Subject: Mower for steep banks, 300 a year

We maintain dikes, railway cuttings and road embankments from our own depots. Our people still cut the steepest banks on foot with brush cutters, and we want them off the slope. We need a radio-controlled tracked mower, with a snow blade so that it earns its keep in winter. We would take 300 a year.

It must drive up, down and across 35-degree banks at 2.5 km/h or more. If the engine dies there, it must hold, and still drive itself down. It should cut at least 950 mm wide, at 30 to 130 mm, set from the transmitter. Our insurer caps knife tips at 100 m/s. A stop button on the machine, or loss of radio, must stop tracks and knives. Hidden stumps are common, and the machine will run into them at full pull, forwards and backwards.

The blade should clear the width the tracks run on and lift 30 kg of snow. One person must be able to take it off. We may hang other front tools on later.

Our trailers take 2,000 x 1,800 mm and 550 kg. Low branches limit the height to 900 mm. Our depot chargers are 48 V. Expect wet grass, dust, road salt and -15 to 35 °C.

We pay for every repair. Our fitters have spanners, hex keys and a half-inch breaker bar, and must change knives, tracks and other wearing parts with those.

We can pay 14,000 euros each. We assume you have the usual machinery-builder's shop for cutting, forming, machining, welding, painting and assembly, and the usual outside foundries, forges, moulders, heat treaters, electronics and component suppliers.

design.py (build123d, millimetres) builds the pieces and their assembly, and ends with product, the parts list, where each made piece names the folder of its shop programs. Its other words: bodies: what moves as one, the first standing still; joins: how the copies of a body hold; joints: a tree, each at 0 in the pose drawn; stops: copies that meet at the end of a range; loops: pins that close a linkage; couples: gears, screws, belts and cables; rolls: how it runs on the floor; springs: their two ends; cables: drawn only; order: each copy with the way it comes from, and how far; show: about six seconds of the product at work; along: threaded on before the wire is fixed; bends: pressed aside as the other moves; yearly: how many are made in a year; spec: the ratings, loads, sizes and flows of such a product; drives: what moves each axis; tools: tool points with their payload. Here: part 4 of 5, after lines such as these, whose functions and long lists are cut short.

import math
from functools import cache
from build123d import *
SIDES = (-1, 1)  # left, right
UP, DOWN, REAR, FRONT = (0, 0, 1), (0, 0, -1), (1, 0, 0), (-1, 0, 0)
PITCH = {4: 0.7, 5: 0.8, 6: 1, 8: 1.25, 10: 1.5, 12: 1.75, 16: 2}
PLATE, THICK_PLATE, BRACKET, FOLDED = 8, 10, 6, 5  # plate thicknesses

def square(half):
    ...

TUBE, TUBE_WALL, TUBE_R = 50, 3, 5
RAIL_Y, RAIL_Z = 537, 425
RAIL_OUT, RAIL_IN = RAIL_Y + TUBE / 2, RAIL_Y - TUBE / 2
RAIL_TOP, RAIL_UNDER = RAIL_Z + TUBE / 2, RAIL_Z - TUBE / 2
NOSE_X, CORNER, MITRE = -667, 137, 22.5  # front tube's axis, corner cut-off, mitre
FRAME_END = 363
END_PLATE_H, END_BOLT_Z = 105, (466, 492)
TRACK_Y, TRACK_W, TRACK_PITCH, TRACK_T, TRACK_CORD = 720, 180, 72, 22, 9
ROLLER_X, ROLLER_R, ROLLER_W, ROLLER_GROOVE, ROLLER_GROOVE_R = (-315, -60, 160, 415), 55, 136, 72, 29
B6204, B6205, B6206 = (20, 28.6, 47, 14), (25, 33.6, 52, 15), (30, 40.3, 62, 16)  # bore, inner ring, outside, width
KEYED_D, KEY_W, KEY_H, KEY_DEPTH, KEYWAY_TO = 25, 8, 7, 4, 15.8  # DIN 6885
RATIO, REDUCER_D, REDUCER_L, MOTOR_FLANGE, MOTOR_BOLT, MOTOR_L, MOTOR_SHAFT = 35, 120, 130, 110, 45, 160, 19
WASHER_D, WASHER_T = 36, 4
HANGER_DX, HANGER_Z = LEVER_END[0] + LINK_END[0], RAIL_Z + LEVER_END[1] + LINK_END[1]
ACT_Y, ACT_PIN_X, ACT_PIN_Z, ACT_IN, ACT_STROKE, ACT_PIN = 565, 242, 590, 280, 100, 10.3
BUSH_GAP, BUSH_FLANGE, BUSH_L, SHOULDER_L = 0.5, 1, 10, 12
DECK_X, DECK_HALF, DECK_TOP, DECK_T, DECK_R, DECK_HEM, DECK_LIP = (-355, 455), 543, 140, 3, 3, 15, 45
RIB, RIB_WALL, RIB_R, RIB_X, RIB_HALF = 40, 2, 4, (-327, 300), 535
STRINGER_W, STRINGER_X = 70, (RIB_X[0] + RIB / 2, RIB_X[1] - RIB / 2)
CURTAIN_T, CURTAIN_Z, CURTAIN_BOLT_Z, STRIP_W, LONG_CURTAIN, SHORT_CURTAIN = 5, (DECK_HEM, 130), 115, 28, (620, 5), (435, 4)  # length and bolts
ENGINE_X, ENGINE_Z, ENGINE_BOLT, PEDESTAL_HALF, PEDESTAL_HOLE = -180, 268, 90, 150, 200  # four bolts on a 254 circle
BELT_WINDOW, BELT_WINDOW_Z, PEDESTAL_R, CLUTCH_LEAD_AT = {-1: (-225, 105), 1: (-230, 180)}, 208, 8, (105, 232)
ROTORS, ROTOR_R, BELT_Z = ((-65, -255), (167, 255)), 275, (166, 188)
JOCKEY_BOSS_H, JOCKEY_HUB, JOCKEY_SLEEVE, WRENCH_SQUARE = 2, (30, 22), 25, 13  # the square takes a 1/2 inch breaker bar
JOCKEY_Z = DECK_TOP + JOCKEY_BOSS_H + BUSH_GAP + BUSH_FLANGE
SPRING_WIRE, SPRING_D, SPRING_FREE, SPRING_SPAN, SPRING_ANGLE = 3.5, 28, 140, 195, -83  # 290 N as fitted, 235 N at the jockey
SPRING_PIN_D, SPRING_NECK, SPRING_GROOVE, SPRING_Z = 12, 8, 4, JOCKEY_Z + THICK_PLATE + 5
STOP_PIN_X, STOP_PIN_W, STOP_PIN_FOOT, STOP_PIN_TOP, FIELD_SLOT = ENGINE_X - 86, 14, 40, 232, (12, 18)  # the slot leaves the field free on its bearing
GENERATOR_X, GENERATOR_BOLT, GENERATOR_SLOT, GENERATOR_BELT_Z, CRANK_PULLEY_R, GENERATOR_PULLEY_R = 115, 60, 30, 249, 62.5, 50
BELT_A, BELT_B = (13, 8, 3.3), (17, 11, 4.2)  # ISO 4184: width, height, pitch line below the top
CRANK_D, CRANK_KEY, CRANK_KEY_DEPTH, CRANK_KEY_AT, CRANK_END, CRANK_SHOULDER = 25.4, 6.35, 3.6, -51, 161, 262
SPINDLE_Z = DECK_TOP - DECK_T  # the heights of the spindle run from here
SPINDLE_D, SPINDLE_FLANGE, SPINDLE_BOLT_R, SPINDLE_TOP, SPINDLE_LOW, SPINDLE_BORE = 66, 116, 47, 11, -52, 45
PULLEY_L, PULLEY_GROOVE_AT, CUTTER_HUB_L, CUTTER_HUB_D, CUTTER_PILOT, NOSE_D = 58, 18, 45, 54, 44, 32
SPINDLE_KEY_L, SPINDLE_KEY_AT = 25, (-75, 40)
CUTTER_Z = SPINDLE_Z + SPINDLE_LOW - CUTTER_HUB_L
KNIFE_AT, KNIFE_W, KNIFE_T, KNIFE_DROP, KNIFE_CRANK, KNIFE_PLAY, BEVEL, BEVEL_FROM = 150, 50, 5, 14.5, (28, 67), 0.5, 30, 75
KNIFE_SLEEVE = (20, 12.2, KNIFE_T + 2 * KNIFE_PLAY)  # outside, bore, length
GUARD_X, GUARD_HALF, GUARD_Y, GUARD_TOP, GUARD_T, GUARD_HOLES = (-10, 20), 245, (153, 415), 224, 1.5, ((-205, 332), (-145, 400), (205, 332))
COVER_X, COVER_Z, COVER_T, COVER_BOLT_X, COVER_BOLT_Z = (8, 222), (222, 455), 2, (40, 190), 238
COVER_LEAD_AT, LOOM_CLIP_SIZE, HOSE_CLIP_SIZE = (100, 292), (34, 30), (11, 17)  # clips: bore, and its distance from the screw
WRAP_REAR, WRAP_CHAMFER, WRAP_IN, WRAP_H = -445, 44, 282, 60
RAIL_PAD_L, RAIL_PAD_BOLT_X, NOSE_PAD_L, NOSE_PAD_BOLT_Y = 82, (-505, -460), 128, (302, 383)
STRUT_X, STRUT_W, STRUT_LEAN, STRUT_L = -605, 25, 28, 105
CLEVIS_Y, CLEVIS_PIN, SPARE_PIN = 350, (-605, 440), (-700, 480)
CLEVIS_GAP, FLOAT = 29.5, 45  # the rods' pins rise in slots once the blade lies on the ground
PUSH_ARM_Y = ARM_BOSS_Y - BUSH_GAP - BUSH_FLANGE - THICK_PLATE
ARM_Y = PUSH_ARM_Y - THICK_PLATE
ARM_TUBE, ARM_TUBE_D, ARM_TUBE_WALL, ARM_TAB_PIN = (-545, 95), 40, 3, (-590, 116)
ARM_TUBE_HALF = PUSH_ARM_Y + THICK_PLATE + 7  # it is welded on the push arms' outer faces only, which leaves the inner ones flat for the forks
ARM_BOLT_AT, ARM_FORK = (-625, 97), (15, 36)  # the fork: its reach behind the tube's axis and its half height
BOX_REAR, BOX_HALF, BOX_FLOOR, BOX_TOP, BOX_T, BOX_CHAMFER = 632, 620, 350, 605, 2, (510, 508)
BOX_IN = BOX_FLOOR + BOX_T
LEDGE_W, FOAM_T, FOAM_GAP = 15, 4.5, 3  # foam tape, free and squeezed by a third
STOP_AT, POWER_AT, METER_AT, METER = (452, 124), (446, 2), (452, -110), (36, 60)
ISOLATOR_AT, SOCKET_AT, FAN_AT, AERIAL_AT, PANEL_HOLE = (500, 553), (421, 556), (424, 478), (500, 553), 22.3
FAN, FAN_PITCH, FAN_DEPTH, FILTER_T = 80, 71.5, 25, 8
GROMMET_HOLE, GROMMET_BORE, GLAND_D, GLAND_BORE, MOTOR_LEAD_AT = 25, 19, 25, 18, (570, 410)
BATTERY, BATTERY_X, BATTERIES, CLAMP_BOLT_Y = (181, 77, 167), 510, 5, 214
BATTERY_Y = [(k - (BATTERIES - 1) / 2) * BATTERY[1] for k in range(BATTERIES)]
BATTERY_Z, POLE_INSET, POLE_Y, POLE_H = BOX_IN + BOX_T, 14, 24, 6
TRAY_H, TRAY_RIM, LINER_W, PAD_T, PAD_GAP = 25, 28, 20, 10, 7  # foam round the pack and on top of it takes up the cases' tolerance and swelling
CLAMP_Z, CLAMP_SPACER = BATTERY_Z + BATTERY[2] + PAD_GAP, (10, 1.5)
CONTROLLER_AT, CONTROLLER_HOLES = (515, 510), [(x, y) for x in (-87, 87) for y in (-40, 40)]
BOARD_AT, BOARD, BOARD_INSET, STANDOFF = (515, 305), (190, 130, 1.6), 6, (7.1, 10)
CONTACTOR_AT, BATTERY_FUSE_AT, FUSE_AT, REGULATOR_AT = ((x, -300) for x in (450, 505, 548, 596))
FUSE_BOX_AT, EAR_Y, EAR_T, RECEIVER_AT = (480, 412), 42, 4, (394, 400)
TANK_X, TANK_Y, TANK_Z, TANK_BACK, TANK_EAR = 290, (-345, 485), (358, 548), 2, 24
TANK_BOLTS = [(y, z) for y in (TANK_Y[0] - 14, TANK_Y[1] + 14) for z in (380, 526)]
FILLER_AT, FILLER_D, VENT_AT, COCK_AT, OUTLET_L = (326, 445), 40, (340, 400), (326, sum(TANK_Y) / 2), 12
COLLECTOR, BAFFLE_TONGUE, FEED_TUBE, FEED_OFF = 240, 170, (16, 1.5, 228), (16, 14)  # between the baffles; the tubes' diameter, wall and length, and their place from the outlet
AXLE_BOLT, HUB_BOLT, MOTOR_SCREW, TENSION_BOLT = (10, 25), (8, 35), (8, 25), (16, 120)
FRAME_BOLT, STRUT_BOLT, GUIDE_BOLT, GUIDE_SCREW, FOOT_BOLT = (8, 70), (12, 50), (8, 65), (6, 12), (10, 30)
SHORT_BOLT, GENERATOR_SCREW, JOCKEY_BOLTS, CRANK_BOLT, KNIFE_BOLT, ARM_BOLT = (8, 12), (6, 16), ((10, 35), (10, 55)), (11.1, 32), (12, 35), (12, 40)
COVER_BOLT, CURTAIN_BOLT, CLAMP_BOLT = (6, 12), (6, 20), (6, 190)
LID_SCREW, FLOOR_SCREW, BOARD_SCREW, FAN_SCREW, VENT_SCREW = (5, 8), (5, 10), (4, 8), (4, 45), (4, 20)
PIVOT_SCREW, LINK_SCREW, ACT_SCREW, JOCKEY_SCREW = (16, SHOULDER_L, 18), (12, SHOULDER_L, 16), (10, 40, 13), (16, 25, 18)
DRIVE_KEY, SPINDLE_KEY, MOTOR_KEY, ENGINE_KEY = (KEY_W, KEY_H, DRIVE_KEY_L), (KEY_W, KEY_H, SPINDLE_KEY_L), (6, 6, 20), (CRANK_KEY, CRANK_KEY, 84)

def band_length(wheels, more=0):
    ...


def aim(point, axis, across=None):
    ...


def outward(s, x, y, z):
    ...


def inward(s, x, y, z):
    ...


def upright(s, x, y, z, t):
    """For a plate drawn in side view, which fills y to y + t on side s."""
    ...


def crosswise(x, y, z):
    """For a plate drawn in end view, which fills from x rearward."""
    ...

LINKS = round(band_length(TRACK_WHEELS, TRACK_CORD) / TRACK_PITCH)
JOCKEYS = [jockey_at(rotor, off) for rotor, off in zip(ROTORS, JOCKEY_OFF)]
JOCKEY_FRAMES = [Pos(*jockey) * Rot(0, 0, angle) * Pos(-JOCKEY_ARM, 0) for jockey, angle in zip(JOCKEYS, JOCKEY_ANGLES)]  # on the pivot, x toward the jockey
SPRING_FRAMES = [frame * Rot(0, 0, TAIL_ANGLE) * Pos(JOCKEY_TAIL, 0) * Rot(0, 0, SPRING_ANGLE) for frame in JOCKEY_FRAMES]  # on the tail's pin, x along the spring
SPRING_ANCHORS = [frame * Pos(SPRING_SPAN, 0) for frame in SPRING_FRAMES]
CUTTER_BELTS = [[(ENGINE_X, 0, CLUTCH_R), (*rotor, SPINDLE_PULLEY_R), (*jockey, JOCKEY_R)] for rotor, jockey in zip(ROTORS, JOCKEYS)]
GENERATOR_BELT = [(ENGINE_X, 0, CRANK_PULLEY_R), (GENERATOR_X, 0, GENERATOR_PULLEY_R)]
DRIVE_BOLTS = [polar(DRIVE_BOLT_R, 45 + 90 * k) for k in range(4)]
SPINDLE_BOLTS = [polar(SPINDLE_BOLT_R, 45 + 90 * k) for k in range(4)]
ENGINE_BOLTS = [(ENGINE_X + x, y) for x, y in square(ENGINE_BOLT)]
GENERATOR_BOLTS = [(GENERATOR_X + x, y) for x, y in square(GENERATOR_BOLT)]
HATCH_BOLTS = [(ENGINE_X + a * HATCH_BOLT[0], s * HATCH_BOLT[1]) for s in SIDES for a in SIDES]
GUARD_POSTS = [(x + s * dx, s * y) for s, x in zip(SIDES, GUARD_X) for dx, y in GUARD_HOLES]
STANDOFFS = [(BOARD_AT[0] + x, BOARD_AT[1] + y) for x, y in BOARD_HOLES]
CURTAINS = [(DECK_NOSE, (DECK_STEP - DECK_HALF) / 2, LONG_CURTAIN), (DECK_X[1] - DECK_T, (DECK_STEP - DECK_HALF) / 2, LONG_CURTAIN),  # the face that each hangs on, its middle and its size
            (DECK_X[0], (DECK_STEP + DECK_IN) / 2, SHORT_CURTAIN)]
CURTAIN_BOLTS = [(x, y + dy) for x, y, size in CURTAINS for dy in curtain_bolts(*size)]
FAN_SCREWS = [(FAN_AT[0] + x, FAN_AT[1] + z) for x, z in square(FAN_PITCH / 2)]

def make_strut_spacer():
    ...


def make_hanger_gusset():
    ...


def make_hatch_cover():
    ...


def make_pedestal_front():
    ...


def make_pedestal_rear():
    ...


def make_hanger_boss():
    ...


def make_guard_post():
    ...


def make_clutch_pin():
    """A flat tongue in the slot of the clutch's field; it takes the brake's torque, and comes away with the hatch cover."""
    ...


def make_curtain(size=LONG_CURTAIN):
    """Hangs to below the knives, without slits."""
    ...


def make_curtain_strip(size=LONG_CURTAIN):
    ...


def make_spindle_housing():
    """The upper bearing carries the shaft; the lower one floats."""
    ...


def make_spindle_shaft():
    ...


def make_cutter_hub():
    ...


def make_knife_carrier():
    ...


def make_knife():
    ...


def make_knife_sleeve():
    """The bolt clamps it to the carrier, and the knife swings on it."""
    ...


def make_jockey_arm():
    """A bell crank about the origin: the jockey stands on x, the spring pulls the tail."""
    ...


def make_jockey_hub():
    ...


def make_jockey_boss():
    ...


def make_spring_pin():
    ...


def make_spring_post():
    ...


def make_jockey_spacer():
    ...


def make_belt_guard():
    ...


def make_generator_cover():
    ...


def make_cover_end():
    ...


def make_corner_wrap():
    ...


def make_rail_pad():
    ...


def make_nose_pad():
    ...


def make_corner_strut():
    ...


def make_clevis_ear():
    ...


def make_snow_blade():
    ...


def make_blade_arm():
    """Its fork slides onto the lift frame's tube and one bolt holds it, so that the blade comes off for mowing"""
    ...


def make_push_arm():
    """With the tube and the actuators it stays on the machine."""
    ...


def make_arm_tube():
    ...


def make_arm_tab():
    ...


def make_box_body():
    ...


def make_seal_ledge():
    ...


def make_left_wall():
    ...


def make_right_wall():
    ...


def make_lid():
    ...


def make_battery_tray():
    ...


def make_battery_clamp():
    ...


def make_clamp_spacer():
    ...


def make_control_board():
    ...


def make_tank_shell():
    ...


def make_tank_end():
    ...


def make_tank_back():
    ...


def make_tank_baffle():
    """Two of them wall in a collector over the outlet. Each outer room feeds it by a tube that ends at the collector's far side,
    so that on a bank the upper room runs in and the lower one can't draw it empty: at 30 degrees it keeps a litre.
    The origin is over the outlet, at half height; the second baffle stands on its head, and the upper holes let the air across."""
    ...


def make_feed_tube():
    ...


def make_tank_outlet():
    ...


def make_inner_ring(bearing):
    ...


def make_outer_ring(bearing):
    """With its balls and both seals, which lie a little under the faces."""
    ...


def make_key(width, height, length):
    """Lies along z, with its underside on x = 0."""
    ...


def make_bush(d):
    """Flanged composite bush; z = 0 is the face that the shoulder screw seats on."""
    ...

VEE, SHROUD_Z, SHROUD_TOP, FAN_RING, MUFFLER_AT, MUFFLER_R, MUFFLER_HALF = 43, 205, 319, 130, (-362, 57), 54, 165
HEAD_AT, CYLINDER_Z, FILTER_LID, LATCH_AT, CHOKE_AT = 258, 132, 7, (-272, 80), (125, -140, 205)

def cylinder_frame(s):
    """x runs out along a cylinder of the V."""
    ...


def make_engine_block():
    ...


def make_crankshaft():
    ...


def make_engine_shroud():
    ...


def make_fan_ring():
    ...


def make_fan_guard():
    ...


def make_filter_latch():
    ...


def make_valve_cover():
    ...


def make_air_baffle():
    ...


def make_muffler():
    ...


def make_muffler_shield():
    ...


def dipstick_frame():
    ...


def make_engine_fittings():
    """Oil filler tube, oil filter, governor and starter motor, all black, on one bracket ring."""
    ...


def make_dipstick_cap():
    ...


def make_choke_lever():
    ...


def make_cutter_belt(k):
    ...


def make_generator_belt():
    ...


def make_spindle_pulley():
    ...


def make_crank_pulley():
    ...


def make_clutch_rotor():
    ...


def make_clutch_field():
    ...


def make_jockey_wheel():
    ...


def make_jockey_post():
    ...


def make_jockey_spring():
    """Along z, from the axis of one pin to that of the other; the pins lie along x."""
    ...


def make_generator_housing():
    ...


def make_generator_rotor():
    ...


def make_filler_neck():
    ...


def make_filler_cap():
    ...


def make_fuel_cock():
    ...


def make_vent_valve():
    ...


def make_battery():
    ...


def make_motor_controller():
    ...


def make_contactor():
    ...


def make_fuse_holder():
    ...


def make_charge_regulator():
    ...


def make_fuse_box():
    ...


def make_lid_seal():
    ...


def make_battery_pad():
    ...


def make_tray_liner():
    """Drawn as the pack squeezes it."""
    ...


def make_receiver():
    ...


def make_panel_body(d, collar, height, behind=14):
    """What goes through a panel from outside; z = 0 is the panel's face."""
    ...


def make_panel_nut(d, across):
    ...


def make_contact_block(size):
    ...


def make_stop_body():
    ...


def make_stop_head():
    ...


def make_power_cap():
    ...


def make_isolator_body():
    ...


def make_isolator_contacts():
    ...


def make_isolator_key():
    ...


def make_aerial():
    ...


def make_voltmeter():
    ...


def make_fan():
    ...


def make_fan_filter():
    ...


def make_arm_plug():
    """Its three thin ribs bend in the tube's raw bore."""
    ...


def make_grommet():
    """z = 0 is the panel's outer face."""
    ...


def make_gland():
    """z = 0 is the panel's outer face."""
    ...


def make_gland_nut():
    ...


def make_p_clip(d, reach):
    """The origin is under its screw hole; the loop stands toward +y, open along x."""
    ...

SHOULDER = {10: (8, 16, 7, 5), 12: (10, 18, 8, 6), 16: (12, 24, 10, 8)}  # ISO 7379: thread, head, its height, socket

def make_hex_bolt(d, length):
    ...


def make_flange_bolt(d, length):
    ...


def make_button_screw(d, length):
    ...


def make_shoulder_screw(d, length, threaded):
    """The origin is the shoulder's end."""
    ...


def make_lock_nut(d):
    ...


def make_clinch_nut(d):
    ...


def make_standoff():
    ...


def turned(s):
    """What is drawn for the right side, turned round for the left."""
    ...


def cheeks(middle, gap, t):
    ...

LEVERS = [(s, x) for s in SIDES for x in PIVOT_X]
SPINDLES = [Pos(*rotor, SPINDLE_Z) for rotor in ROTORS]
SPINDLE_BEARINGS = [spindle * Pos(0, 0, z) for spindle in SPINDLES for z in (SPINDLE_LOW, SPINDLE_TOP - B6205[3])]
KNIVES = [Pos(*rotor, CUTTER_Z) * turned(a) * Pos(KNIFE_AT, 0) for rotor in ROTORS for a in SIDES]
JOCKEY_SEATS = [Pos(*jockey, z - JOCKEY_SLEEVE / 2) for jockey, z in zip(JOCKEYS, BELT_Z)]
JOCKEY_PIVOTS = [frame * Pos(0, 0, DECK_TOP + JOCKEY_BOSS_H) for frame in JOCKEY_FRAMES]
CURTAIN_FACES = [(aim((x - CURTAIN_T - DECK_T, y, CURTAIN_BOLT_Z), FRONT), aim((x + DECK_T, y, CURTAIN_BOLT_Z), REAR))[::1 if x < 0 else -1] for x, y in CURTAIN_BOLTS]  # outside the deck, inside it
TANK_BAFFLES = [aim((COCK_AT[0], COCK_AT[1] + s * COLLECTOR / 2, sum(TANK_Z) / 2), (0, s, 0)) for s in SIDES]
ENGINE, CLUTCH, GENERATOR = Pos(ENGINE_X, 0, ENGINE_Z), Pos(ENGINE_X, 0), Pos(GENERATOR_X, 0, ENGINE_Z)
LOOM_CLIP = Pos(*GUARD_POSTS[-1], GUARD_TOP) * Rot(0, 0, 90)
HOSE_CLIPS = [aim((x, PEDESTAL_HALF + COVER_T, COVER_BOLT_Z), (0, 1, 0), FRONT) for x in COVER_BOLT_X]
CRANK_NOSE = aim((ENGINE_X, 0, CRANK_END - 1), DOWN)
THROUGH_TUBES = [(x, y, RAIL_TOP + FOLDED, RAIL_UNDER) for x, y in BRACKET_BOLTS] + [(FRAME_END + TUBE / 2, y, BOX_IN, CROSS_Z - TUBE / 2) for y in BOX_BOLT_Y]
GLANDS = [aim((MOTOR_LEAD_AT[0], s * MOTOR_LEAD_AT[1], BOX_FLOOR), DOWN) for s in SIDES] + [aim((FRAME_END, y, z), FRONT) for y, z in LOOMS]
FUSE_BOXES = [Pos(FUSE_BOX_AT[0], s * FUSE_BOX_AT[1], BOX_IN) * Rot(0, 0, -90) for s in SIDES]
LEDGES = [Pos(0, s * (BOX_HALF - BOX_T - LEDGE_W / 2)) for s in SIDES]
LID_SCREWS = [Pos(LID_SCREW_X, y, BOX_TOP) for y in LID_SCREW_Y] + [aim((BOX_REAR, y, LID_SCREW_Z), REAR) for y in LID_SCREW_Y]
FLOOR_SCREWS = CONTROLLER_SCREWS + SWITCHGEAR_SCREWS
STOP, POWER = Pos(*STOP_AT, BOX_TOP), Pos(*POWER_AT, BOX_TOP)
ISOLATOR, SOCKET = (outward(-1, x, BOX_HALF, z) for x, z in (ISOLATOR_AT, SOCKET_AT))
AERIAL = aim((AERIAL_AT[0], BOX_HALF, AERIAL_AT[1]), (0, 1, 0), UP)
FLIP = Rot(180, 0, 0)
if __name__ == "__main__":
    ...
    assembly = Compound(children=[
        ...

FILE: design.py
        crosswise(STRINGER_X[0], 0, 0) * make_pedestal_front(),  # Pedestal front-1
        crosswise(STRINGER_X[1] - COVER_T, 0, 0) * make_pedestal_rear(),  # Pedestal rear-1
        aim((STRINGER_X[0], *CLUTCH_LEAD_AT), FRONT) * make_grommet(),  # Grommet-1
        *[outward(s, x + HANGER_DX, DECK_HALF, HANGER_Z) * make_hanger_boss() for s, x in LEVERS],  # Hanger boss
        *[Pos(x + HANGER_DX, 0) * turned(s) * crosswise(-BRACKET / 2, 0, 0) * make_hanger_gusset() for s, x in LEVERS],  # Hanger gusset
        *[Pos(x, y, DECK_TOP) * make_guard_post() for x, y in GUARD_POSTS],  # Guard post
        Pos(0, 0, SPINDLE_Z - DECK_T) * make_hatch_cover(),  # Hatch cover-1
        crosswise(STOP_PIN_X - BRACKET / 2, 0, SPINDLE_Z) * make_clutch_pin(),  # Clutch pin-1
        *[Pos(x, y, SPINDLE_Z - DECK_T) * FLIP * make_flange_bolt(*COVER_BOLT) for x, y in HATCH_BOLTS],  # Hatch bolt
        *[Pos(x, y, DECK_TOP) * make_clinch_nut(6) for x, y in HATCH_BOLTS],  # Hatch nut
        *[crosswise(x - CURTAIN_T, y, 0) * make_curtain() for x, y, _ in CURTAINS[:2]],  # Curtain
        *[crosswise(x - CURTAIN_T, y, 0) * make_curtain(size) for x, y, size in CURTAINS[2:]],  # Short curtain
        *[crosswise(x - CURTAIN_T - DECK_T, y, CURTAIN_BOLT_Z) * make_curtain_strip() for x, y, _ in CURTAINS[:2]],  # Curtain strip
        *[crosswise(x - CURTAIN_T - DECK_T, y, CURTAIN_BOLT_Z) * make_curtain_strip(size) for x, y, size in CURTAINS[2:]],  # Short strip
        *[outside * make_button_screw(*CURTAIN_BOLT) for outside, _ in CURTAIN_FACES],  # Curtain bolt
        *[inside * make_lock_nut(CURTAIN_BOLT[0]) for _, inside in CURTAIN_FACES],  # Curtain nut
        *[Pos(x, 0, GUARD_TOP) * turned(s) * make_belt_guard() for s, x in zip(SIDES, GUARD_X)],  # Belt guard
        LOOM_CLIP * make_p_clip(*LOOM_CLIP_SIZE),  # Loom clip-1
        *[Pos(x, y, GUARD_TOP + BOX_T * ((x, y) == GUARD_POSTS[-1])) * make_flange_bolt(*COVER_BOLT) for x, y in GUARD_POSTS],  # Guard bolt
        Pos() * make_generator_cover(),  # Generator cover-1
        *[crosswise(x, 0, 0) * make_cover_end() for x in (COVER_X[0], COVER_X[1] - COVER_T)],  # Cover end
        *[place * make_p_clip(*HOSE_CLIP_SIZE) for place in HOSE_CLIPS],  # Hose clip
        *[outward(s, x, PEDESTAL_HALF + COVER_T + BOX_T * (s > 0), COVER_BOLT_Z) * make_flange_bolt(*COVER_BOLT) for s in SIDES for x in COVER_BOLT_X],  # Cover bolt
        outward(1, COVER_LEAD_AT[0], PEDESTAL_HALF + COVER_T, COVER_LEAD_AT[1]) * make_grommet(),  # Grommet-2
        # Cutter
        *[spindle * make_spindle_housing() for spindle in SPINDLES],  # Spindle housing
        *[spindle * make_spindle_shaft() for spindle in SPINDLES],  # Spindle shaft
        *[place * make_inner_ring(B6205) for place in SPINDLE_BEARINGS],  # Spindle inner ring
        *[place * make_outer_ring(B6205) for place in SPINDLE_BEARINGS],  # Spindle outer ring
        *[spindle * Pos(x, y, DECK_T) * make_flange_bolt(*SHORT_BOLT) for spindle in SPINDLES for x, y in SPINDLE_BOLTS],  # Spindle bolt
        *[spindle * Pos(KEYED_D / 2 - KEY_DEPTH, 0, z) * make_key(*SPINDLE_KEY) for spindle in SPINDLES for z in SPINDLE_KEY_AT],  # Spindle key
        SPINDLES[0] * Pos(0, 0, SPINDLE_TOP) * make_spindle_pulley(),  # Spindle pulley-1
        SPINDLES[1] * Pos(0, 0, SPINDLE_TOP + PULLEY_L) * FLIP * make_spindle_pulley(),  # Spindle pulley-2
        *[Pos(*rotor, CUTTER_Z) * make_cutter_hub() for rotor in ROTORS],  # Cutter hub
        *[Pos(*rotor, CUTTER_Z) * make_knife_carrier() for rotor in ROTORS],  # Knife carrier

        *[place * Pos(0, 0, -KNIFE_PLAY) * make_knife() for place in KNIVES],  # Knife
        *[place * FLIP * make_knife_sleeve() for place in KNIVES],  # Knife sleeve
        *[place * FLIP * Pos(0, 0, KNIFE_SLEEVE[2]) * make_flange_bolt(*KNIFE_BOLT) for place in KNIVES],  # Knife bolt
        *[place * Pos(0, 0, THICK_PLATE) * make_lock_nut(12) for place in KNIVES],  # Knife nut
        *[frame * Pos(0, 0, DECK_TOP) * make_jockey_boss() for frame in JOCKEY_FRAMES],  # Jockey boss
        *[frame * Pos(0, 0, JOCKEY_Z) * make_jockey_arm() for frame in JOCKEY_FRAMES],  # Jockey arm
        *[frame * Pos(0, 0, JOCKEY_Z) * make_jockey_hub() for frame in JOCKEY_FRAMES],  # Jockey hub
        *[pivot * end * make_bush(JOCKEY_SCREW[0]) for pivot in JOCKEY_PIVOTS for end in (Pos(), Pos(0, 0, JOCKEY_SCREW[1]) * FLIP)],  # Jockey bush
        *[pivot * make_shoulder_screw(*JOCKEY_SCREW) for pivot in JOCKEY_PIVOTS],  # Jockey screw
        *[frame * Pos(0, 0, JOCKEY_Z + THICK_PLATE) * make_spring_pin() for frame in SPRING_FRAMES],  # Spring pin
        *[anchor * Pos(0, 0, DECK_TOP) * make_spring_post() for anchor in SPRING_ANCHORS],  # Spring post
        *[frame * aim((0, 0, SPRING_Z), REAR) * make_jockey_spring() for frame in SPRING_FRAMES],  # Jockey spring
        *[place * make_jockey_post() for place in JOCKEY_SEATS],  # Jockey post
        *[place * make_jockey_wheel() for place in JOCKEY_SEATS],  # Jockey wheel
        Pos(*JOCKEYS[1], JOCKEY_Z + THICK_PLATE) * make_jockey_spacer(),  # Jockey spacer-1
        JOCKEY_SEATS[0] * Pos(0, 0, JOCKEY_SLEEVE) * make_flange_bolt(*JOCKEY_BOLTS[0]),  # Low jockey bolt-1
        JOCKEY_SEATS[1] * Pos(0, 0, JOCKEY_SLEEVE) * make_flange_bolt(*JOCKEY_BOLTS[1]),  # High jockey bolt-1
        Pos(0, 0, BELT_Z[0]) * make_cutter_belt(0),  # Left cutter belt-1
        Pos(0, 0, BELT_Z[1]) * make_cutter_belt(1),  # Right cutter belt-1
        Pos(0, 0, GENERATOR_BELT_Z) * make_generator_belt(),  # Generator belt-1
        # Engine, clutch and generator
        ENGINE * make_engine_block(),  # Engine block-1
        ENGINE * make_crankshaft(),  # Crankshaft-1
        ENGINE * make_engine_shroud(),  # Engine shroud-1
        ENGINE * Pos(0, 0, SHROUD_TOP) * make_fan_ring(),  # Fan ring-1
        ENGINE * Pos(0, 0, SHROUD_TOP) * make_fan_guard(),  # Fan guard-1
        *[ENGINE * Pos(LATCH_AT[0], s * LATCH_AT[1], SHROUD_TOP + FILTER_LID) * Rot(0, 0, 24 * s) * make_filter_latch() for s in SIDES],  # Filter latch
        *[ENGINE * cylinder_frame(s) * make_valve_cover() for s in SIDES],  # Valve cover
        *[ENGINE * cylinder_frame(s) * Rot(90 - 90 * s, 0, 0) * make_air_baffle() for s in SIDES],  # Air baffle
        ENGINE * make_muffler(),  # Muffler-1
        ENGINE * make_muffler_shield(),  # Muffler shield-1
        ENGINE * make_engine_fittings(),  # Engine fittings-1
        ENGINE * dipstick_frame() * make_dipstick_cap(),  # Dipstick cap-1
        ENGINE * Pos(CHOKE_AT) * make_choke_lever(),  # Choke lever-1
        *[Pos(x, y, ENGINE_Z - BRACKET) * FLIP * make_flange_bolt(*AXLE_BOLT) for x, y in ENGINE_BOLTS],  # Engine bolt
        ENGINE * Pos(CRANK_D / 2 - CRANK_KEY_DEPTH, 0, CRANK_KEY_AT) * make_key(*ENGINE_KEY),  # Crank key-1
        CLUTCH * make_crank_pulley(),  # Crank pulley-1
        CLUTCH * make_clutch_rotor(),  # Clutch rotor-1
        CLUTCH * make_clutch_field(),  # Clutch field-1
        CRANK_NOSE * Pos(0, 0, WASHER_T) * make_flange_bolt(*CRANK_BOLT),  # Crank bolt-1
        GENERATOR * make_generator_housing(),  # Generator housing-1
        GENERATOR * make_generator_rotor(),  # Generator rotor-1
        *[Pos(x, y, ENGINE_Z + THICK_PLATE) * make_flange_bolt(*GENERATOR_SCREW) for x, y in GENERATOR_BOLTS],  # Generator bolt
        # Front brackets and snow blade
        *[Pos(0, 0, RAIL_Z) * Rot(90 - 90 * s, 0, 0) * make_corner_wrap() for s in SIDES],  # Corner wrap
        *[Pos(WRAP_REAR - RAIL_PAD_L, s * RAIL_Y, RAIL_TOP) * make_rail_pad() for s in SIDES],  # Rail pad
        *[Pos(NOSE_X, s * WRAP_IN, RAIL_TOP) * Rot(0, 0, 90 * s) * make_nose_pad() for s in SIDES],  # Nose pad
        *[aim((STRUT_X, s * (RAIL_OUT - STRUT_W / 2), RAIL_Z), (0, -1, 0), UP) * Rot(0, 0, -STRUT_LEAN) * make_corner_strut() for s in SIDES],  # Corner strut
        *[outward(s, STRUT_X, RAIL_OUT - STRUT_W / 2, RAIL_Z) * make_strut_spacer() for s in SIDES],  # Strut spacer
        *[upright(s, 0, y, 0, FOLDED) * make_clevis_ear() for s in SIDES for y in cheeks(CLEVIS_Y, CLEVIS_GAP, FOLDED)],  # Clevis ear
        *[outward(s, STRUT_X, RAIL_OUT + FOLDED, RAIL_Z) * make_flange_bolt(*STRUT_BOLT) for s in SIDES],  # Strut bolt
        *[inward(s, STRUT_X, RAIL_OUT - STRUT_W, RAIL_Z) * make_lock_nut(STRUT_BOLT[0]) for s in SIDES],  # Strut nut
        *[Pos(x, y, top) * make_flange_bolt(*FRAME_BOLT) for x, y, top, _ in THROUGH_TUBES],  # Frame bolt
        *[Pos(x, y, under) * FLIP * make_lock_nut(FRAME_BOLT[0]) for x, y, _, under in THROUGH_TUBES],  # Frame nut
        Pos() * make_snow_blade(),  # Snow blade-1
        *[upright(s, 0, ARM_Y, 0, THICK_PLATE) * make_blade_arm() for s in SIDES],  # Blade arm
        *[outward(s, ARM_BOLT_AT[0], PUSH_ARM_Y + THICK_PLATE, ARM_BOLT_AT[1]) * make_flange_bolt(*ARM_BOLT) for s in SIDES],  # Arm bolt
        *[inward(s, ARM_BOLT_AT[0], ARM_Y, ARM_BOLT_AT[1]) * make_lock_nut(ARM_BOLT[0]) for s in SIDES],  # Arm nut
        *[upright(s, 0, PUSH_ARM_Y, 0, THICK_PLATE) * make_push_arm() for s in SIDES],  # Push arm
        aim((ARM_TUBE[0], 0, ARM_TUBE[1]), (0, 1, 0)) * make_arm_tube(),  # Arm tube-1
        *[outward(s, ARM_TUBE[0], ARM_TUBE_HALF, ARM_TUBE[1]) * make_arm_plug() for s in SIDES],  # Arm plug
        *[upright(s, ARM_TUBE[0], CLEVIS_Y - BRACKET / 2, ARM_TUBE[1], BRACKET) * make_arm_tab() for s in SIDES],  # Arm tab
        # Control box
        Pos() * make_box_body(),  # Box body-1
        upright(-1, 0, BOX_HALF - BOX_T, 0, BOX_T) * make_left_wall(),  # Left wall-1
        upright(1, 0, BOX_HALF - BOX_T, 0, BOX_T) * make_right_wall(),  # Right wall-1
        *[place * make_seal_ledge() for place in LEDGES],  # Seal ledge
        *[place * make_lid_seal() for place in LEDGES],  # Lid seal
        Pos() * make_lid(),  # Lid-1
        *[aim((FRAME_END + BOX_T, s * RAIL_Y, z), REAR) * make_flange_bolt(*SHORT_BOLT) for s in SIDES for z in END_BOLT_Z],  # Box bolt
        *[place * make_button_screw(*LID_SCREW) for place in LID_SCREWS],  # Lid screw
        *[place * Pos(0, 0, -2 * BOX_T) * FLIP * make_clinch_nut(5) for place in LID_SCREWS],  # Lid nut
        *[Pos(x, y, BOX_IN + EAR_T) * make_button_screw(*FLOOR_SCREW) for x, y in FLOOR_SCREWS],  # Floor screw
        *[Pos(x, y, BOX_FLOOR) * FLIP * make_clinch_nut(5) for x, y in FLOOR_SCREWS],  # Floor nut
        Pos(BATTERY_X, 0, BOX_IN) * FLIP * make_battery_tray(),  # Battery tray-1
        Pos(BATTERY_X, 0, BOX_IN + TRAY_H) * make_tray_liner(),  # Tray liner-1
        *[Pos(BATTERY_X, y, BATTERY_Z) * make_battery() for y in BATTERY_Y],  # Battery
        Pos(BATTERY_X, 0, CLAMP_Z) * make_battery_clamp(),  # Battery clamp-1
        Pos(BATTERY_X, 0, CLAMP_Z) * make_battery_pad(),  # Battery pad-1
        *[Pos(BATTERY_X, s * CLAMP_BOLT_Y, (BOX_IN + CLAMP_Z) / 2) * make_clamp_spacer() for s in SIDES],  # Clamp spacer
        *[Pos(BATTERY_X, s * CLAMP_BOLT_Y, CLAMP_Z + BOX_T) * make_hex_bolt(*CLAMP_BOLT) for s in SIDES],  # Clamp bolt
        *[Pos(BATTERY_X, s * CLAMP_BOLT_Y, BOX_FLOOR) * FLIP * make_clinch_nut(6) for s in SIDES],  # Clamp nut
        *[Pos(CONTROLLER_AT[0], s * CONTROLLER_AT[1], BOX_IN) * make_motor_controller() for s in SIDES],  # Motor controller
        Pos(*CONTACTOR_AT, BOX_IN) * make_contactor(),  # Contactor-1
        Pos(*FUSE_AT, BOX_IN) * make_fuse_holder(),  # Main fuse-1
        Pos(*BATTERY_FUSE_AT, BOX_IN) * make_fuse_holder(),  # Battery fuse-1
        Pos(*REGULATOR_AT, BOX_IN) * make_charge_regulator(),  # Charge regulator-1
        FUSE_BOXES[0] * make_fuse_box(),  # Branch fuses-1
        FUSE_BOXES[1] * make_fuse_box(),  # Starter fuses-1
        Pos(*RECEIVER_AT, BOX_IN) * make_receiver(),  # Receiver-1
        *[Pos(x, y, BOX_FLOOR) * make_standoff() for x, y in STANDOFFS],  # Standoff
        Pos(*BOARD_AT, BOX_FLOOR + STANDOFF[1]) * make_control_board(),  # Control board-1
        *[Pos(x, y, BOX_FLOOR + STANDOFF[1] + BOARD[2]) * make_button_screw(*BOARD_SCREW) for x, y in STANDOFFS],  # Board screw
        STOP * make_stop_body(),  # Stop button body-1
        STOP * make_stop_head(),  # Stop button head-1
        STOP * make_panel_nut(22, 26),  # Stop button nut-1
        STOP * make_contact_block((20, 38, 33)),  # Stop button contacts-1
        POWER * make_panel_body(22, 28, 6),  # Power button body-1
        POWER * make_power_cap(),  # Power button cap-1
        POWER * make_panel_nut(22, 26),  # Power button nut-1
        POWER * make_contact_block((20, 38, 33)),  # Power button contacts-1
        Pos(*METER_AT, BOX_TOP) * make_voltmeter(),  # Voltmeter-1
        ISOLATOR * make_isolator_body(),  # Isolator body-1
        ISOLATOR * make_isolator_key(),  # Isolator key-1
        ISOLATOR * make_panel_nut(22, 26),  # Isolator nut-1
        ISOLATOR * make_isolator_contacts(),  # Isolator contacts-1
        SOCKET * make_panel_body(22, 30, 8, 24),  # Charging socket-1
        SOCKET * make_panel_nut(22, 26),  # Socket nut-1
        AERIAL * make_aerial(),  # Aerial-1
        AERIAL * make_panel_nut(6.35, 8),  # Aerial nut-1
        inward(-1, FAN_AT[0], BOX_HALF - BOX_T, FAN_AT[1]) * make_fan(),  # Fan-1
        *[outward(s, FAN_AT[0], BOX_HALF, FAN_AT[1]) * make_fan_filter() for s in SIDES],  # Fan filter
        *[outward(-1, x, BOX_HALF + FILTER_T, z) * make_button_screw(*FAN_SCREW) for x, z in FAN_SCREWS],  # Fan screw
        *[outward(1, x, BOX_HALF + FILTER_T, z) * make_button_screw(*VENT_SCREW) for x, z in FAN_SCREWS],  # Vent screw
        *[inward(s, x, BOX_HALF - BOX_T - FAN_DEPTH * (s < 0), z) * make_lock_nut(FAN_SCREW[0]) for s in SIDES for x, z in FAN_SCREWS],  # Fan nut
        *[place * make_gland() for place in GLANDS],  # Gland
        *[place * make_gland_nut() for place in GLANDS],  # Gland nut
        # Fuel tank
        Pos() * make_tank_shell(),  # Tank shell-1
        *[upright(1, 0, y, 0, BOX_T) * make_tank_end() for y in (TANK_Y[0], TANK_Y[1] - BOX_T)],  # Tank end
        crosswise(FRAME_END - TANK_BACK, 0, 0) * make_tank_back(),  # Tank back-1
        *[place * make_tank_baffle() for place in TANK_BAFFLES],  # Tank baffle
        *[outward(s, COCK_AT[0] + s * FEED_OFF[0], s * COCK_AT[1] + COLLECTOR / 2 + 3 * BOX_T - FEED_TUBE[2] / 2, TANK_Z[0] + FEED_OFF[1]) * make_feed_tube() for s in SIDES],  # Feed tube
        aim((*COCK_AT, TANK_Z[0]), DOWN) * make_tank_outlet(),  # Tank outlet-1
        Pos(*VENT_AT, TANK_Z[1]) * make_tank_outlet(),  # Tank outlet-2
        Pos(*VENT_AT, TANK_Z[1] + OUTLET_L) * make_vent_valve(),  # Vent valve-1
        aim((*COCK_AT, TANK_Z[0] - OUTLET_L), DOWN, FRONT) * make_fuel_cock(),  # Fuel cock-1
        Pos(*FILLER_AT, TANK_Z[1]) * make_filler_neck(),  # Filler neck-1
        Pos(*FILLER_AT, TANK_Z[1]) * make_filler_cap(),  # Filler cap-1
        *[aim((FRAME_END - TANK_BACK, y, z), FRONT) * make_flange_bolt(*COVER_BOLT) for y, z in TANK_BOLTS],  # Tank bolt
        *[aim((FRAME_END + BOX_T, y, z), REAR) * make_clinch_nut(6) for y, z in TANK_BOLTS],  # Tank nut
    ])


# ---- The product ----

LIME, BLACK, ZINC, PLASTIC, RED, RUBBER = "#b8d611 paint", "#1c1c1f paint", "zinc steel", "black plastic", "#d42a24 plastic", "black rubber"
S235, S355, DC01 = "mild steel S235", "structural steel S355", "steel DC01"
BOTH, NAMES, ACROSS = (0, 1), ("left", "right"), (0, 1, 0)
BEAMS = ("Left beam-1", "Right beam-1")


def made(material, finish, *names):
    return {name: {"folder": name.lower().replace(" ", "_"), "material": material, "finish": finish} for name in names}


def bought(name, material, finish, grams, *threads, **more):
    return {"bought": name, "material": material, "finish": finish, "grams": grams, **({"threads": list(threads)} if threads else {}), **more}


def thread(male, d, low, high, at=(0, 0), pitch=None):
    return {"male": male, "d": d, "pitch": pitch or PITCH[d], "from": [*at, low], "to": [*at, high]}


def steel_grams(part):
    return round(part.volume * 0.00785, 1)


def standard(name, size):
    return {"bought": f"{name} M{size[0]}x{size[1]}", "finish": ZINC}


def flange_bolt(size, finish=ZINC, lock="", face="serrated"):
    d, length = size
    return bought(f"hex flange bolt M{d} x {length}, class 8.8, {face}, zinc plated, DIN 6921{lock}", "steel, class 8.8", finish, steel_grams(make_flange_bolt(*size)), thread(True, d, -length, 0))


def shoulder_screw(size):
    d, length, threaded = size
    return bought(f"shoulder screw {d} x {length:g}, M{SHOULDER[d][0]}, 12.9, with thread-locking patch", "steel, class 12.9", ZINC, steel_grams(make_shoulder_screw(*size)), thread(True, SHOULDER[d][0], -threaded, 0))


def key(size):
    return bought("parallel key A {:g} x {:g} x {:g}, steel C45".format(*size), "steel C45", "bright steel", steel_grams(make_key(*size)))


def bush(d):
    return bought(f"flanged PTFE-lined bush {d} x {d + 2} x {BUSH_L}, flange {d + 8}", "mild steel strip with sintered bronze and PTFE lining", "tin-plated steel", steel_grams(make_bush(d)))


def sealed_bearing(place, number, size, *grams, play=""):
    name = f"sealed ball bearing {number}-2RS{play}, {size[0]} x {size[2]} x {size[3]}"
    return {f"{place} {part} ring": bought(name, "bearing steel", "steel", mass) for part, mass in zip(("inner", "outer"), grams)}


def tube_plug(tube, grams):
    return bought(f"push-in end cap for {tube}", "ldpe", PLASTIC, grams)


def v_belt_piece(section, belt, wheels, grams):
    inches = round(band_length(wheels, belt[2] - belt[1]) / 25.4)
    return bought(f"raw-edge V-belt {section}X{inches}, {belt[0]} x {belt[1]}", "rubber", RUBBER, grams, flexible=True)


def panel_unit(name, title, face, grams, **parts):
    """A switch for a 22.3 hole: its body, nut and contacts, and what the hand works."""
    return {f"{name} body": bought(title, "pa6", face, 14, thread(True, 22, -13, 0, pitch=1.5)), f"{name} nut": bought(title, "pa6", "grey plastic", 4, thread(False, 22, -BOX_T - 5, -BOX_T, pitch=1.5)),
            f"{name} contacts": bought(title, "pa6", "grey plastic", grams), **{f"{name} {part}": bought(title, "pa6", finish, 14) for part, finish in parts.items()}}


def of(k, *names):
    """The copies in the k-th of several like units; (name, n) where a unit has n of them."""
    return [f"{name}-{k * n + i + 1}" for name, n in (entry if isinstance(entry, tuple) else (entry, 1) for entry in names) for i in range(n)]


def actuator_case(n):
    """The two of the deck come first, then the two short ones of the snow blade."""
    kind = "Actuator" if n < 2 else "Short actuator"
    return of(n % 2, f"{kind} body", f"{kind} tube") + of(n, "Actuator motor")


def every(name, count):
    return of(0, (name, count))


def join(how, these, those):
    return [[a, b, how] for a in these for b in those]


def hinge(name, on, at, axis, **more):
    return {"name": name, "type": "hinge", "on": on, "moves": name, "at": list(at), "axis": list(axis), **more}


def slide(name, on, at, axis, **more):
    return {**hinge(name, on, at, axis, **more), "type": "slide"}


def pin(a, b, at):
    return {"between": [a, b], "at": list(at), "axis": list(ACROSS)}


def put(copies, way=None, travel=0):
    step = {"put": [copies] if isinstance(copies, str) else list(copies)}
    return {**step, "from": list(way), "travel": travel} if way else step


def group(name, steps, way, travel):
    return [{"group": name, "steps": steps}, put("@" + name, way, travel)]


def out(k, sign=1):
    return 0, sign * SIDES[k], 0


ENGINE_NAME = "V-twin petrol engine 764 cc, 18 kW at 3600 rpm, vertical shaft 25.4, governor, fuel pump, electric start, 12 V 16 A charging coil"
MOTOR_NAME = "brushless motor 48 V 1500 W, 3000 rpm, 4.8 N m, with Hall sensors and 15 N m spring brake, IP65"
REDUCER_NAME = f"planetary reducer {RATIO}:1, size 120, hollow output 25, 280 N m"
ACTUATOR_NAME = f"electric linear actuator 12 V, 3000 N, 5 mm/s, stroke {ACT_STROKE}, self-locking, with end switches and position potentiometer"
CLUTCH_NAME = "electromagnetic clutch-brake 12 V 48 W, 170 N m, bore 25.4, two B grooves"
GENERATOR_NAME = "generator 56 V 4 kW with rectifier, field terminal and A pulley"
JOCKEY_NAME = "V-belt idler pulley B 90 with sealed ball bearing on a sleeve for M10"
FILLER_NAME = "weld-on fuel filler neck 40 with sealed locking cap"
SOCKET_NAME = "charging socket 3-pole, 60 V 10 A, with cap"
AERIAL_NAME = "2.4 GHz aerial with SMA bulkhead"
ENGINE_PARTS = ["Engine block", "Crankshaft", "Engine shroud", "Fan ring", "Fan guard", ("Filter latch", 2), ("Valve cover", 2), ("Air baffle", 2), "Muffler", "Muffler shield", "Engine fittings", "Dipstick cap", "Choke lever"]
MOTOR_PARTS = ["Motor housing", "Motor stator", "Motor rotor", "Motor brake", "Motor sensor"]

PIECES = {
    **made(S235, LIME, "Front tube", "Corner tube", "Side rail", "Cross tube", "Frame spacer", "End plate", "Leg", "Left beam", "Right beam", "Drive plate", "Actuator post", "Lever boss", "Arm boss", "Idler sleeve", "Tension lug", "Gusset", "Carrier post",
           "Beam web", "Drive brace", "Box bearer"),
    **made(DC01, LIME, "Box body", "Left wall", "Right wall", "Lid", "Battery tray", "Seal ledge"),
    **made(S235, BLACK, "Fork plate", "Fork bridge", "Fork stem", "Stem cap", "Tie bar", "Tie ear", "Guide plate", "Guide foot", "Deck pan", "Deck rib", "Pedestal", "Hanger boss", "Guard post", "Clutch pin", "Curtain strip",
           "Cutter hub", "Knife carrier", "Corner wrap", "Rail pad", "Nose pad", "Corner strut", "Strut spacer", "Clevis ear", "Arm tab", "Tank back", "Tank outlet", "Stringer", "Post foot", "Hanger gusset", "Hatch cover",
           "Deck cheek", "Deck baffle", "Skid", "Skid gusset", "Toe bar", "Skirt bar", "Tail bar", "Tail prop", "Short strip", "Jockey hub", "Jockey boss", "Spring pin", "Spring post"),
    **made(S355, BLACK, "Lift lever", "Lift link", "Blade arm", "Push arm", "Arm tube", "Jockey arm"),
    **made("wear steel 450 HB", BLACK, "Snow blade"),
    **made(DC01, BLACK, "Belt guard", "Generator cover", "Cover end", "Pedestal front", "Pedestal rear", "Battery clamp", "Tank shell", "Tank end"),
    **made(DC01, "steel", "Tank baffle"), **made(S235, "steel", "Feed tube"),
    **made(S235, ZINC, "Drive hub", "End washer", "Post washer", "Guide shim", "Spindle housing", "Jockey spacer", "Clamp spacer"),
    **made("steel C45", "blackened steel", "Roller axle", "Idler axle"),
    **made("alloy steel 42CrMo4", "blackened steel", "Sprocket shaft", "Spindle shaft", "Knife", "Knife sleeve"),
    **made("hardened shaft steel", "chrome", "Guide post"),
    **made("ductile iron", BLACK, "Idler", "Sprocket"),
    **made("acetal (POM)", PLASTIC, "Bottom roller", "Carrier roller"),  # the black, UV-stabilised grade; it does not swell in wet grass
    **made("rubber NR", RUBBER, "Curtain", "Short curtain"),
    **made("FR4", "green", "Control board"),
    "Track": bought(f"rubber track {TRACK_W} x {TRACK_PITCH} x {LINKS}, steel cord", "rubber", "#303236 rubber", 26000, flexible=True),
    **sealed_bearing("Wheel", 6204, B6204, 35, 70), **sealed_bearing("Spindle", 6205, B6205, 43, 85, play=" C3"), **sealed_bearing("Hub", 6206, B6206, 65, 135),
    "Cross tube plug": tube_plug(f"square tube {TUBE} x {TUBE_WALL}", 11), "Rib plug": tube_plug(f"square tube {RIB} x {RIB_WALL}", 7),
    "Arm plug": bought(f"ribbed push-in end cap for round tube {ARM_TUBE_D} x {ARM_TUBE_WALL}", "ldpe", PLASTIC, 4, flexible=True),
    "Support ring": bought("support ring DIN 988 S 20 x 28 x 2", "spring steel", "steel", 4.7),
    "Shaft seal": bought("rotary shaft seal 40 x 62 x 7, type A, nbr", "rubber", RUBBER, 22),
    "Circlip": bought("shaft circlip DIN 471 30 x 1.5, groove 28.6 x 1.6", "spring steel", "blackened spring steel", 3.2),
    "Reducer housing": bought(REDUCER_NAME, "steel", BLACK, 4300, *[thread(False, 8, -19, 0, p) for p in DRIVE_BOLTS], *[thread(False, 8, -REDUCER_L, 18 - REDUCER_L, p) for p in square(MOTOR_BOLT)]),
    "Reducer output": bought(REDUCER_NAME, "steel", "steel", 2500), "Reducer input": bought(REDUCER_NAME, "steel", "steel", 400),
    "Motor housing": bought(MOTOR_NAME, "aluminium", BLACK, 1200), "Motor stator": bought(MOTOR_NAME, "electrical steel and copper", "copper", 3300), "Motor rotor": bought(MOTOR_NAME, "steel", "steel", 2000),
    "Motor brake": bought(MOTOR_NAME, "steel", BLACK, 1400), "Motor sensor": bought(MOTOR_NAME, "pa6", PLASTIC, 100),
    "Actuator body": bought(ACTUATOR_NAME, "aluminium", "#2a2b2e paint", 1200), "Actuator tube": bought(ACTUATOR_NAME, "aluminium", "aluminium", 250),
    "Short actuator body": bought(ACTUATOR_NAME, "aluminium", "#2a2b2e paint", 1200), "Short actuator tube": bought(ACTUATOR_NAME, "aluminium", "aluminium", 190),
    "Actuator motor": bought(ACTUATOR_NAME, "steel", "#505257 paint", 900), "Actuator rod": bought(ACTUATOR_NAME, "stainless steel", "chrome", 450),
    "Guide bush": bought("self-aligning flanged plain linear bush 35 x 52 x 70 with wipers, PTFE-lined, tilts 1 degree, 8 kN static, holes as LMF35", "steel with PTFE lining", "steel", 650),
    "Pivot bush": bush(PIVOT_SCREW[0]), "Jockey bush": bush(JOCKEY_SCREW[0]), "Link bush": bush(LINK_SCREW[0]),
    "Engine block": bought(ENGINE_NAME, "cast aluminium", "#4f5753 paint", 24000, *[thread(False, 10, 0, 26, p) for p in square(ENGINE_BOLT)]),
    "Crankshaft": bought(ENGINE_NAME, "forged steel", "blackened steel", 10000, thread(False, CRANK_BOLT[0], CRANK_END - ENGINE_Z, CRANK_END - ENGINE_Z + 34, pitch=1.27)),
    "Engine shroud": bought(ENGINE_NAME, "pp", "#2c2d31 plastic", 1800), "Fan ring": bought(ENGINE_NAME, "pp", RED, 90), "Fan guard": bought(ENGINE_NAME, "pp", "#3c3e44 plastic", 110),
    "Filter latch": bought(ENGINE_NAME, "pa6", PLASTIC, 8), "Valve cover": bought(ENGINE_NAME, "cast aluminium", "aluminium", 300), "Air baffle": bought(ENGINE_NAME, "steel", BLACK, 150),
    "Muffler": bought(ENGINE_NAME, "steel", BLACK, 2600), "Muffler shield": bought(ENGINE_NAME, "steel", "#3a3b3f paint", 500), "Engine fittings": bought(ENGINE_NAME, "steel", BLACK, 3000),
    "Dipstick cap": bought(ENGINE_NAME, "pa6", "#e8b416 plastic", 25), "Choke lever": bought(ENGINE_NAME, "pa6", RED, 10),
    "Crank pulley": bought("V-belt pulley A 125, bore 25.4 with keyway", "cast iron", "blackened steel", 1200),
    "Spindle pulley": bought("V-belt pulley B 160, bore 25 with keyway", "cast iron", "blackened steel", 2300),
    "Clutch rotor": bought(CLUTCH_NAME, "steel", ZINC, 3400), "Clutch field": bought(CLUTCH_NAME, "steel", "blackened steel", 1600),
    "Generator housing": bought(GENERATOR_NAME, "aluminium", BLACK, 5500), "Generator rotor": bought(GENERATOR_NAME, "steel", "steel", 4000),
    "Jockey post": bought(JOCKEY_NAME, "steel", ZINC, 55), "Jockey wheel": bought(JOCKEY_NAME, "steel", ZINC, 450),
    "Jockey spring": bought(f"extension spring with full eyes, wire {SPRING_WIRE}, outside {SPRING_D}, free length {SPRING_FREE}, 27 coils, 3.85 N/mm", "spring steel", ZINC, 170),
    "Left cutter belt": v_belt_piece("B", BELT_B, CUTTER_BELTS[0], 200), "Right cutter belt": v_belt_piece("B", BELT_B, CUTTER_BELTS[1], 250), "Generator belt": v_belt_piece("A", BELT_A, GENERATOR_BELT, 105),
    "Filler neck": bought(FILLER_NAME, "mild steel", BLACK, 70, thread(True, FILLER_D, 12, 24, pitch=3)), "Filler cap": bought(FILLER_NAME, "aluminium", "#2a9fd0 paint", 80, thread(False, FILLER_D, 12, 24, pitch=3)),
    "Fuel cock": bought("fuel cock M10 x 1.5 with sealing face and 6 mm hose tail", "brass", "brass", 60, thread(True, 10, -12, 0)),
    "Vent valve": bought("roll-over tank vent valve M10 x 1.5 with sealing face: shuts on liquid, lets air in at 0.005 bar and vapour out at 0.07 bar", "brass", BLACK, 35, thread(True, 10, -OUTLET_L, 0)),
    "Battery": bought("sealed lead battery 12 V 20 Ah, 181 x 77 x 167", "abs and lead", PLASTIC, 6200),
    "Motor controller": bought("brushless motor controller 48 V 60 A with brake output and servo-pulse input", "aluminium", "aluminium", 1300),
    "Contactor": bought("DC contactor 48 V 150 A, coil 12 V 6 W", "pa6", PLASTIC, 430),
    "Main fuse": bought("fuse holder with 125 A 58 V bolt-down fuse", "pa6", PLASTIC, 90),
    "Battery fuse": bought("fuse holder with 150 A 32 V bolt-down fuse", "pa6", PLASTIC, 90),
    "Charge regulator": bought("generator regulator 56 V with 150 A battery shunt, charge limit 6 A, temperature compensated", "aluminium", "aluminium", 220),
    "Branch fuses": bought("three-way fuse box 58 V with minus stud and bolt-down fuses 80 A, 10 A and 3 A", "pa6", PLASTIC, 160),
    "Starter fuses": bought("three-way fuse box 32 V with minus stud and bolt-down fuses 150 A and 30 A", "pa6", PLASTIC, 150),
    "Lid seal": bought(f"self-adhesive EPDM foam tape {LEDGE_W} x {FOAM_T}", "foam", RUBBER, 4),
    "Battery pad": bought(f"self-adhesive EPDM foam tape {2 * LEDGE_W} x {PAD_T}", "foam", RUBBER, 18), "Tray liner": bought(f"self-adhesive EPDM foam tape {LINER_W} x {PAD_T}", "foam", RUBBER, 35),
    "Receiver": bought("2.4 GHz radio receiver, 8 channels, 5 V, with sum-signal output and fail-safe", "abs", PLASTIC, 18),
    **panel_unit("Stop button", "emergency stop mushroom button 22 mm, twist release, 2 NC, 10 A", PLASTIC, 28, head=RED),
    **panel_unit("Power button", "latching push button 22 mm, 12 V 30 A, 1 NO", "chrome", 28, cap=RED),
    **panel_unit("Isolator", "two-pole battery isolator switch 48 V 150 A with key", RED, 220, key=RED),
    "Charging socket": bought(SOCKET_NAME, "pa6", PLASTIC, 25, thread(True, 22, -13, 0, pitch=1.5)), "Socket nut": bought(SOCKET_NAME, "pa6", "grey plastic", 4, thread(False, 22, -BOX_T - 5, -BOX_T, pitch=1.5)),
    "Aerial": bought(AERIAL_NAME, "brass and tpe", PLASTIC, 12, thread(True, 6.35, -10, 0, pitch=0.7)), "Aerial nut": bought(AERIAL_NAME, "brass", "brass", 1, thread(False, 6.35, -BOX_T - 5, -BOX_T, pitch=0.7)),
    "Voltmeter": bought("snap-in LCD panel voltmeter 10 to 100 V, 1 mA", "abs", "#25302b plastic", 25),
    "Fan": bought("axial fan 80 x 80 x 25, 12 V 2 W, 64 m3/h", "pbt", PLASTIC, 80), "Fan filter": bought("louvred fan filter 80 with mat, IP54", "abs", "#34363a plastic", 20),  # the mat is left out
    "Grommet": bought(f"quick-fit open grommet with tapered lip, EPDM, hole {GROMMET_HOLE}, bore {GROMMET_BORE}, sheet {COVER_T}", "rubber", RUBBER, 3, flexible=True),
    "Gland": bought(f"cable gland M{GLAND_D} x 1.5 with split insert for up to three cables, IP65", "pa6", PLASTIC, 17, thread(True, GLAND_D, -10, 0, pitch=1.5)),  # the insert is left out
    "Gland nut": bought(f"gland lock nut M{GLAND_D} x 1.5", "pa6", PLASTIC, 4, thread(False, GLAND_D, -BOX_T - 6, -BOX_T, pitch=1.5)),
    "Loom clip": bought(f"rubber-lined P-clip {LOOM_CLIP_SIZE[0]} for M6", "steel", RUBBER, 22),  # the lining is left out
    "Hose clip": bought(f"rubber-lined P-clip {HOSE_CLIP_SIZE[0]} for M6", "steel", RUBBER, 10),
    "Rail clip": bought("push-in arrowhead cable clip for a 6.6 hole and a 6 mm cable", "pa6", PLASTIC, 1),
    "Drive key": key(DRIVE_KEY), "Spindle key": key(SPINDLE_KEY), "Motor key": key(MOTOR_KEY), "Crank key": key(ENGINE_KEY),

    **{name: flange_bolt(size) for name, size in (("Axle bolt", AXLE_BOLT), ("Engine bolt", AXLE_BOLT), ("Low jockey bolt", JOCKEY_BOLTS[0]), ("High jockey bolt", JOCKEY_BOLTS[1]), ("Foot bolt", FOOT_BOLT),
                                                  ("Spindle bolt", SHORT_BOLT), ("Box bolt", SHORT_BOLT), ("Generator bolt", GENERATOR_SCREW), ("Strut bolt", STRUT_BOLT),
                                                  ("Arm bolt", ARM_BOLT), ("Guard bolt", COVER_BOLT), ("Cover bolt", COVER_BOLT), ("Tank bolt", COVER_BOLT), ("Hatch bolt", COVER_BOLT), ("Hub bolt", HUB_BOLT))},
    "End bolt": flange_bolt(AXLE_BOLT, lock=", with thread-locking patch"), "Knife bolt": flange_bolt(KNIFE_BOLT, face="plain flange"),
    "Frame bolt": flange_bolt(FRAME_BOLT, "#3a3c40 zinc steel"),
    "Crank bolt": bought("hex flange bolt 7/16-20 UNF x 1 1/4, grade 8", "steel", ZINC, 38, thread(True, CRANK_BOLT[0], -CRANK_BOLT[1], 0, pitch=1.27)),
    "Pivot screw": shoulder_screw(PIVOT_SCREW), "Link screw": shoulder_screw(LINK_SCREW), "Actuator pin": shoulder_screw(ACT_SCREW), "Jockey screw": shoulder_screw(JOCKEY_SCREW),
    "Tension bolt": standard("ISO4017", TENSION_BOLT),
    "Clamp bolt": bought("battery hold-down bolt M6 x 190", "steel", ZINC, 44, thread(True, 6, -CLAMP_BOLT[1], 30 - CLAMP_BOLT[1])),
    "Motor screw": standard("ISO4762", MOTOR_SCREW), "Guide bolt": standard("ISO4762", GUIDE_BOLT), "Guide screw": standard("ISO4762", GUIDE_SCREW),  # set with thread locker
    "Lid screw": standard("ISO7380", LID_SCREW), "Floor screw": standard("ISO7380", FLOOR_SCREW), "Board screw": standard("ISO7380", BOARD_SCREW), "Fan screw": standard("ISO7380", FAN_SCREW),
    "Vent screw": standard("ISO7380", VENT_SCREW), "Curtain bolt": standard("ISO7380", CURTAIN_BOLT),
    "Tension nut": {"bought": "ISO4035 M16"}, "Standoff": standard("STANDOFF", (4, STANDOFF[1])),
    **{name: {"bought": f"ISO10511 M{d}"} for name, d in (("Pin nut", 8), ("Frame nut", 8), ("Strut nut", 12), ("Arm nut", 12), ("Knife nut", 12), ("Curtain nut", 6), ("Fan nut", 4))},
    **{name: {"bought": f"CLINCH M{d}"} for name, d in (("Lid nut", 5), ("Floor nut", 5), ("Clamp nut", 6), ("Tank nut", 6), ("Hatch nut", 6))},
}

WHEEL_NAMES = [f"{side} roller {n + 1}" for side in NAMES for n in range(len(ROLLER_X))] + [f"{side} {wheel}" for wheel in ("carrier", "idler") for side in NAMES]
WHEEL_COPIES = every("Bottom roller", 8) + every("Carrier roller", 2) + every("Idler", 2)
AXLE_COPIES = every("Roller axle", 8) + every("Idler axle", 4)
LEVER_NAMES = [f"{side} {end}" for side in NAMES for end in ("front", "rear")]
ACTUATOR_NAMES = [f"{side} {job}" for job in ("lift", "blade") for side in NAMES]
SKIRT_PARTS = ["Deck cheek", ("Deck baffle", 2), ("Skid", 2), ("Skid gusset", 4), "Toe bar", ("Skirt bar", 2), "Tail bar", "Tail prop"]
JOCKEY_FIXINGS = (["Low jockey bolt-1"], ["Jockey spacer-1", "High jockey bolt-1"])
KNIFE_NAMES = [f"{side} knife {n}" for side in NAMES for n in (1, 2)]

BODIES = {
    "frame": ["Front tube-1"],
    **{name: [WHEEL_COPIES[n]] + of(n, ("Wheel outer ring", 2)) for n, name in enumerate(WHEEL_NAMES)},
    **{f"{NAMES[k]} fork": of(k, ("Fork plate", 2), "Fork bridge", "Fork stem", "Stem cap") + of(2 + k, "Idler axle") + of(10 + k, ("Wheel inner ring", 2), ("Support ring", 2), ("Axle bolt", 2)) for k in BOTH},
    **{f"{NAMES[k]} tension screw": of(k, "Tension bolt") for k in BOTH},
    **{f"{NAMES[k]} sprocket": of(k, "Sprocket", "Sprocket shaft", ("Hub inner ring", 2), "Circlip", ("Drive key", 2), "End washer", "End bolt", "Reducer output") for k in BOTH},
    **{f"{NAMES[k]} rotor": of(k, "Motor rotor", "Motor key", "Reducer input") for k in BOTH},
    **{f"{name} actuator": actuator_case(n) for n, name in enumerate(ACTUATOR_NAMES)},
    **{f"{name} rod": of(n, "Actuator rod") for n, name in enumerate(ACTUATOR_NAMES)},
    **{f"{name} lever": of(n, "Lift lever", "Pivot bush") + of(3 * n, "Link bush") + of(3 * n + 1, "Link screw") for n, name in enumerate(LEVER_NAMES)},
    **{f"{name} link": of(n, "Lift link") + of(3 * n + 1, "Link bush") + of(3 * n + 2, "Link bush") for n, name in enumerate(LEVER_NAMES)},
    **{f"{NAMES[k]} tie bar": of(k, "Tie bar", ("Tie ear", 2)) + of(2 + k, "Actuator pin", "Pin nut") + of(6 * k, "Link screw") + of(6 * k + 3, "Link screw") for k in BOTH},
    "deck": of(0, "Deck pan", ("Deck rib", 2), ("Rib plug", 4), ("Stringer", 2), "Pedestal", "Pedestal front", "Pedestal rear", ("Hanger boss", 4), ("Hanger gusset", 4), ("Guard post", len(GUARD_POSTS)), "Loom clip",
               "Hatch cover", "Clutch pin", ("Hatch bolt", 4), ("Hatch nut", 4), ("Curtain", 2), ("Curtain strip", 2), "Short curtain", "Short strip", ("Curtain bolt", len(CURTAIN_BOLTS)), ("Curtain nut", len(CURTAIN_BOLTS)),
               *SKIRT_PARTS, ("Jockey boss", 2), ("Jockey screw", 2), ("Spring post", 2), ("Jockey spring", 2), ("Hose clip", 2),
               ("Belt guard", 2), ("Guard bolt", len(GUARD_POSTS)), "Generator cover", ("Cover end", 2), ("Cover bolt", 4), ("Grommet", 2), ("Spindle housing", 2), ("Spindle outer ring", 4), ("Spindle bolt", 8),
               "Left cutter belt", "Right cutter belt", "Generator belt", *[p for p in ENGINE_PARTS if p != "Crankshaft"], ("Engine bolt", 4), "Clutch field", "Generator housing",
               ("Generator bolt", 4), ("Guide post", 2), ("Post foot", 2), ("Foot bolt", 2), ("Post washer", 2)) + of(3, ("End bolt", 2)) + every("Link screw", 12)[2::3],
    "crankshaft": of(0, "Crankshaft", "Crank key", "Crank pulley", "Clutch rotor", "Crank bolt") + ["End washer-7"],
    "generator": ["Generator rotor-1"],
    **{f"{NAMES[k]} spindle": of(k, "Spindle shaft", ("Spindle inner ring", 2), ("Spindle key", 2), "Spindle pulley", "Cutter hub", "Knife carrier", ("Knife sleeve", 2), ("Knife bolt", 2), ("Knife nut", 2))
       + of(2 + k, "End washer", "End bolt") + of(4 + k, "End washer", "End bolt") for k in BOTH},
    **{name: of(n, "Knife") for n, name in enumerate(KNIFE_NAMES)},
    **{f"{NAMES[k]} jockey": of(k, "Jockey wheel") for k in BOTH},
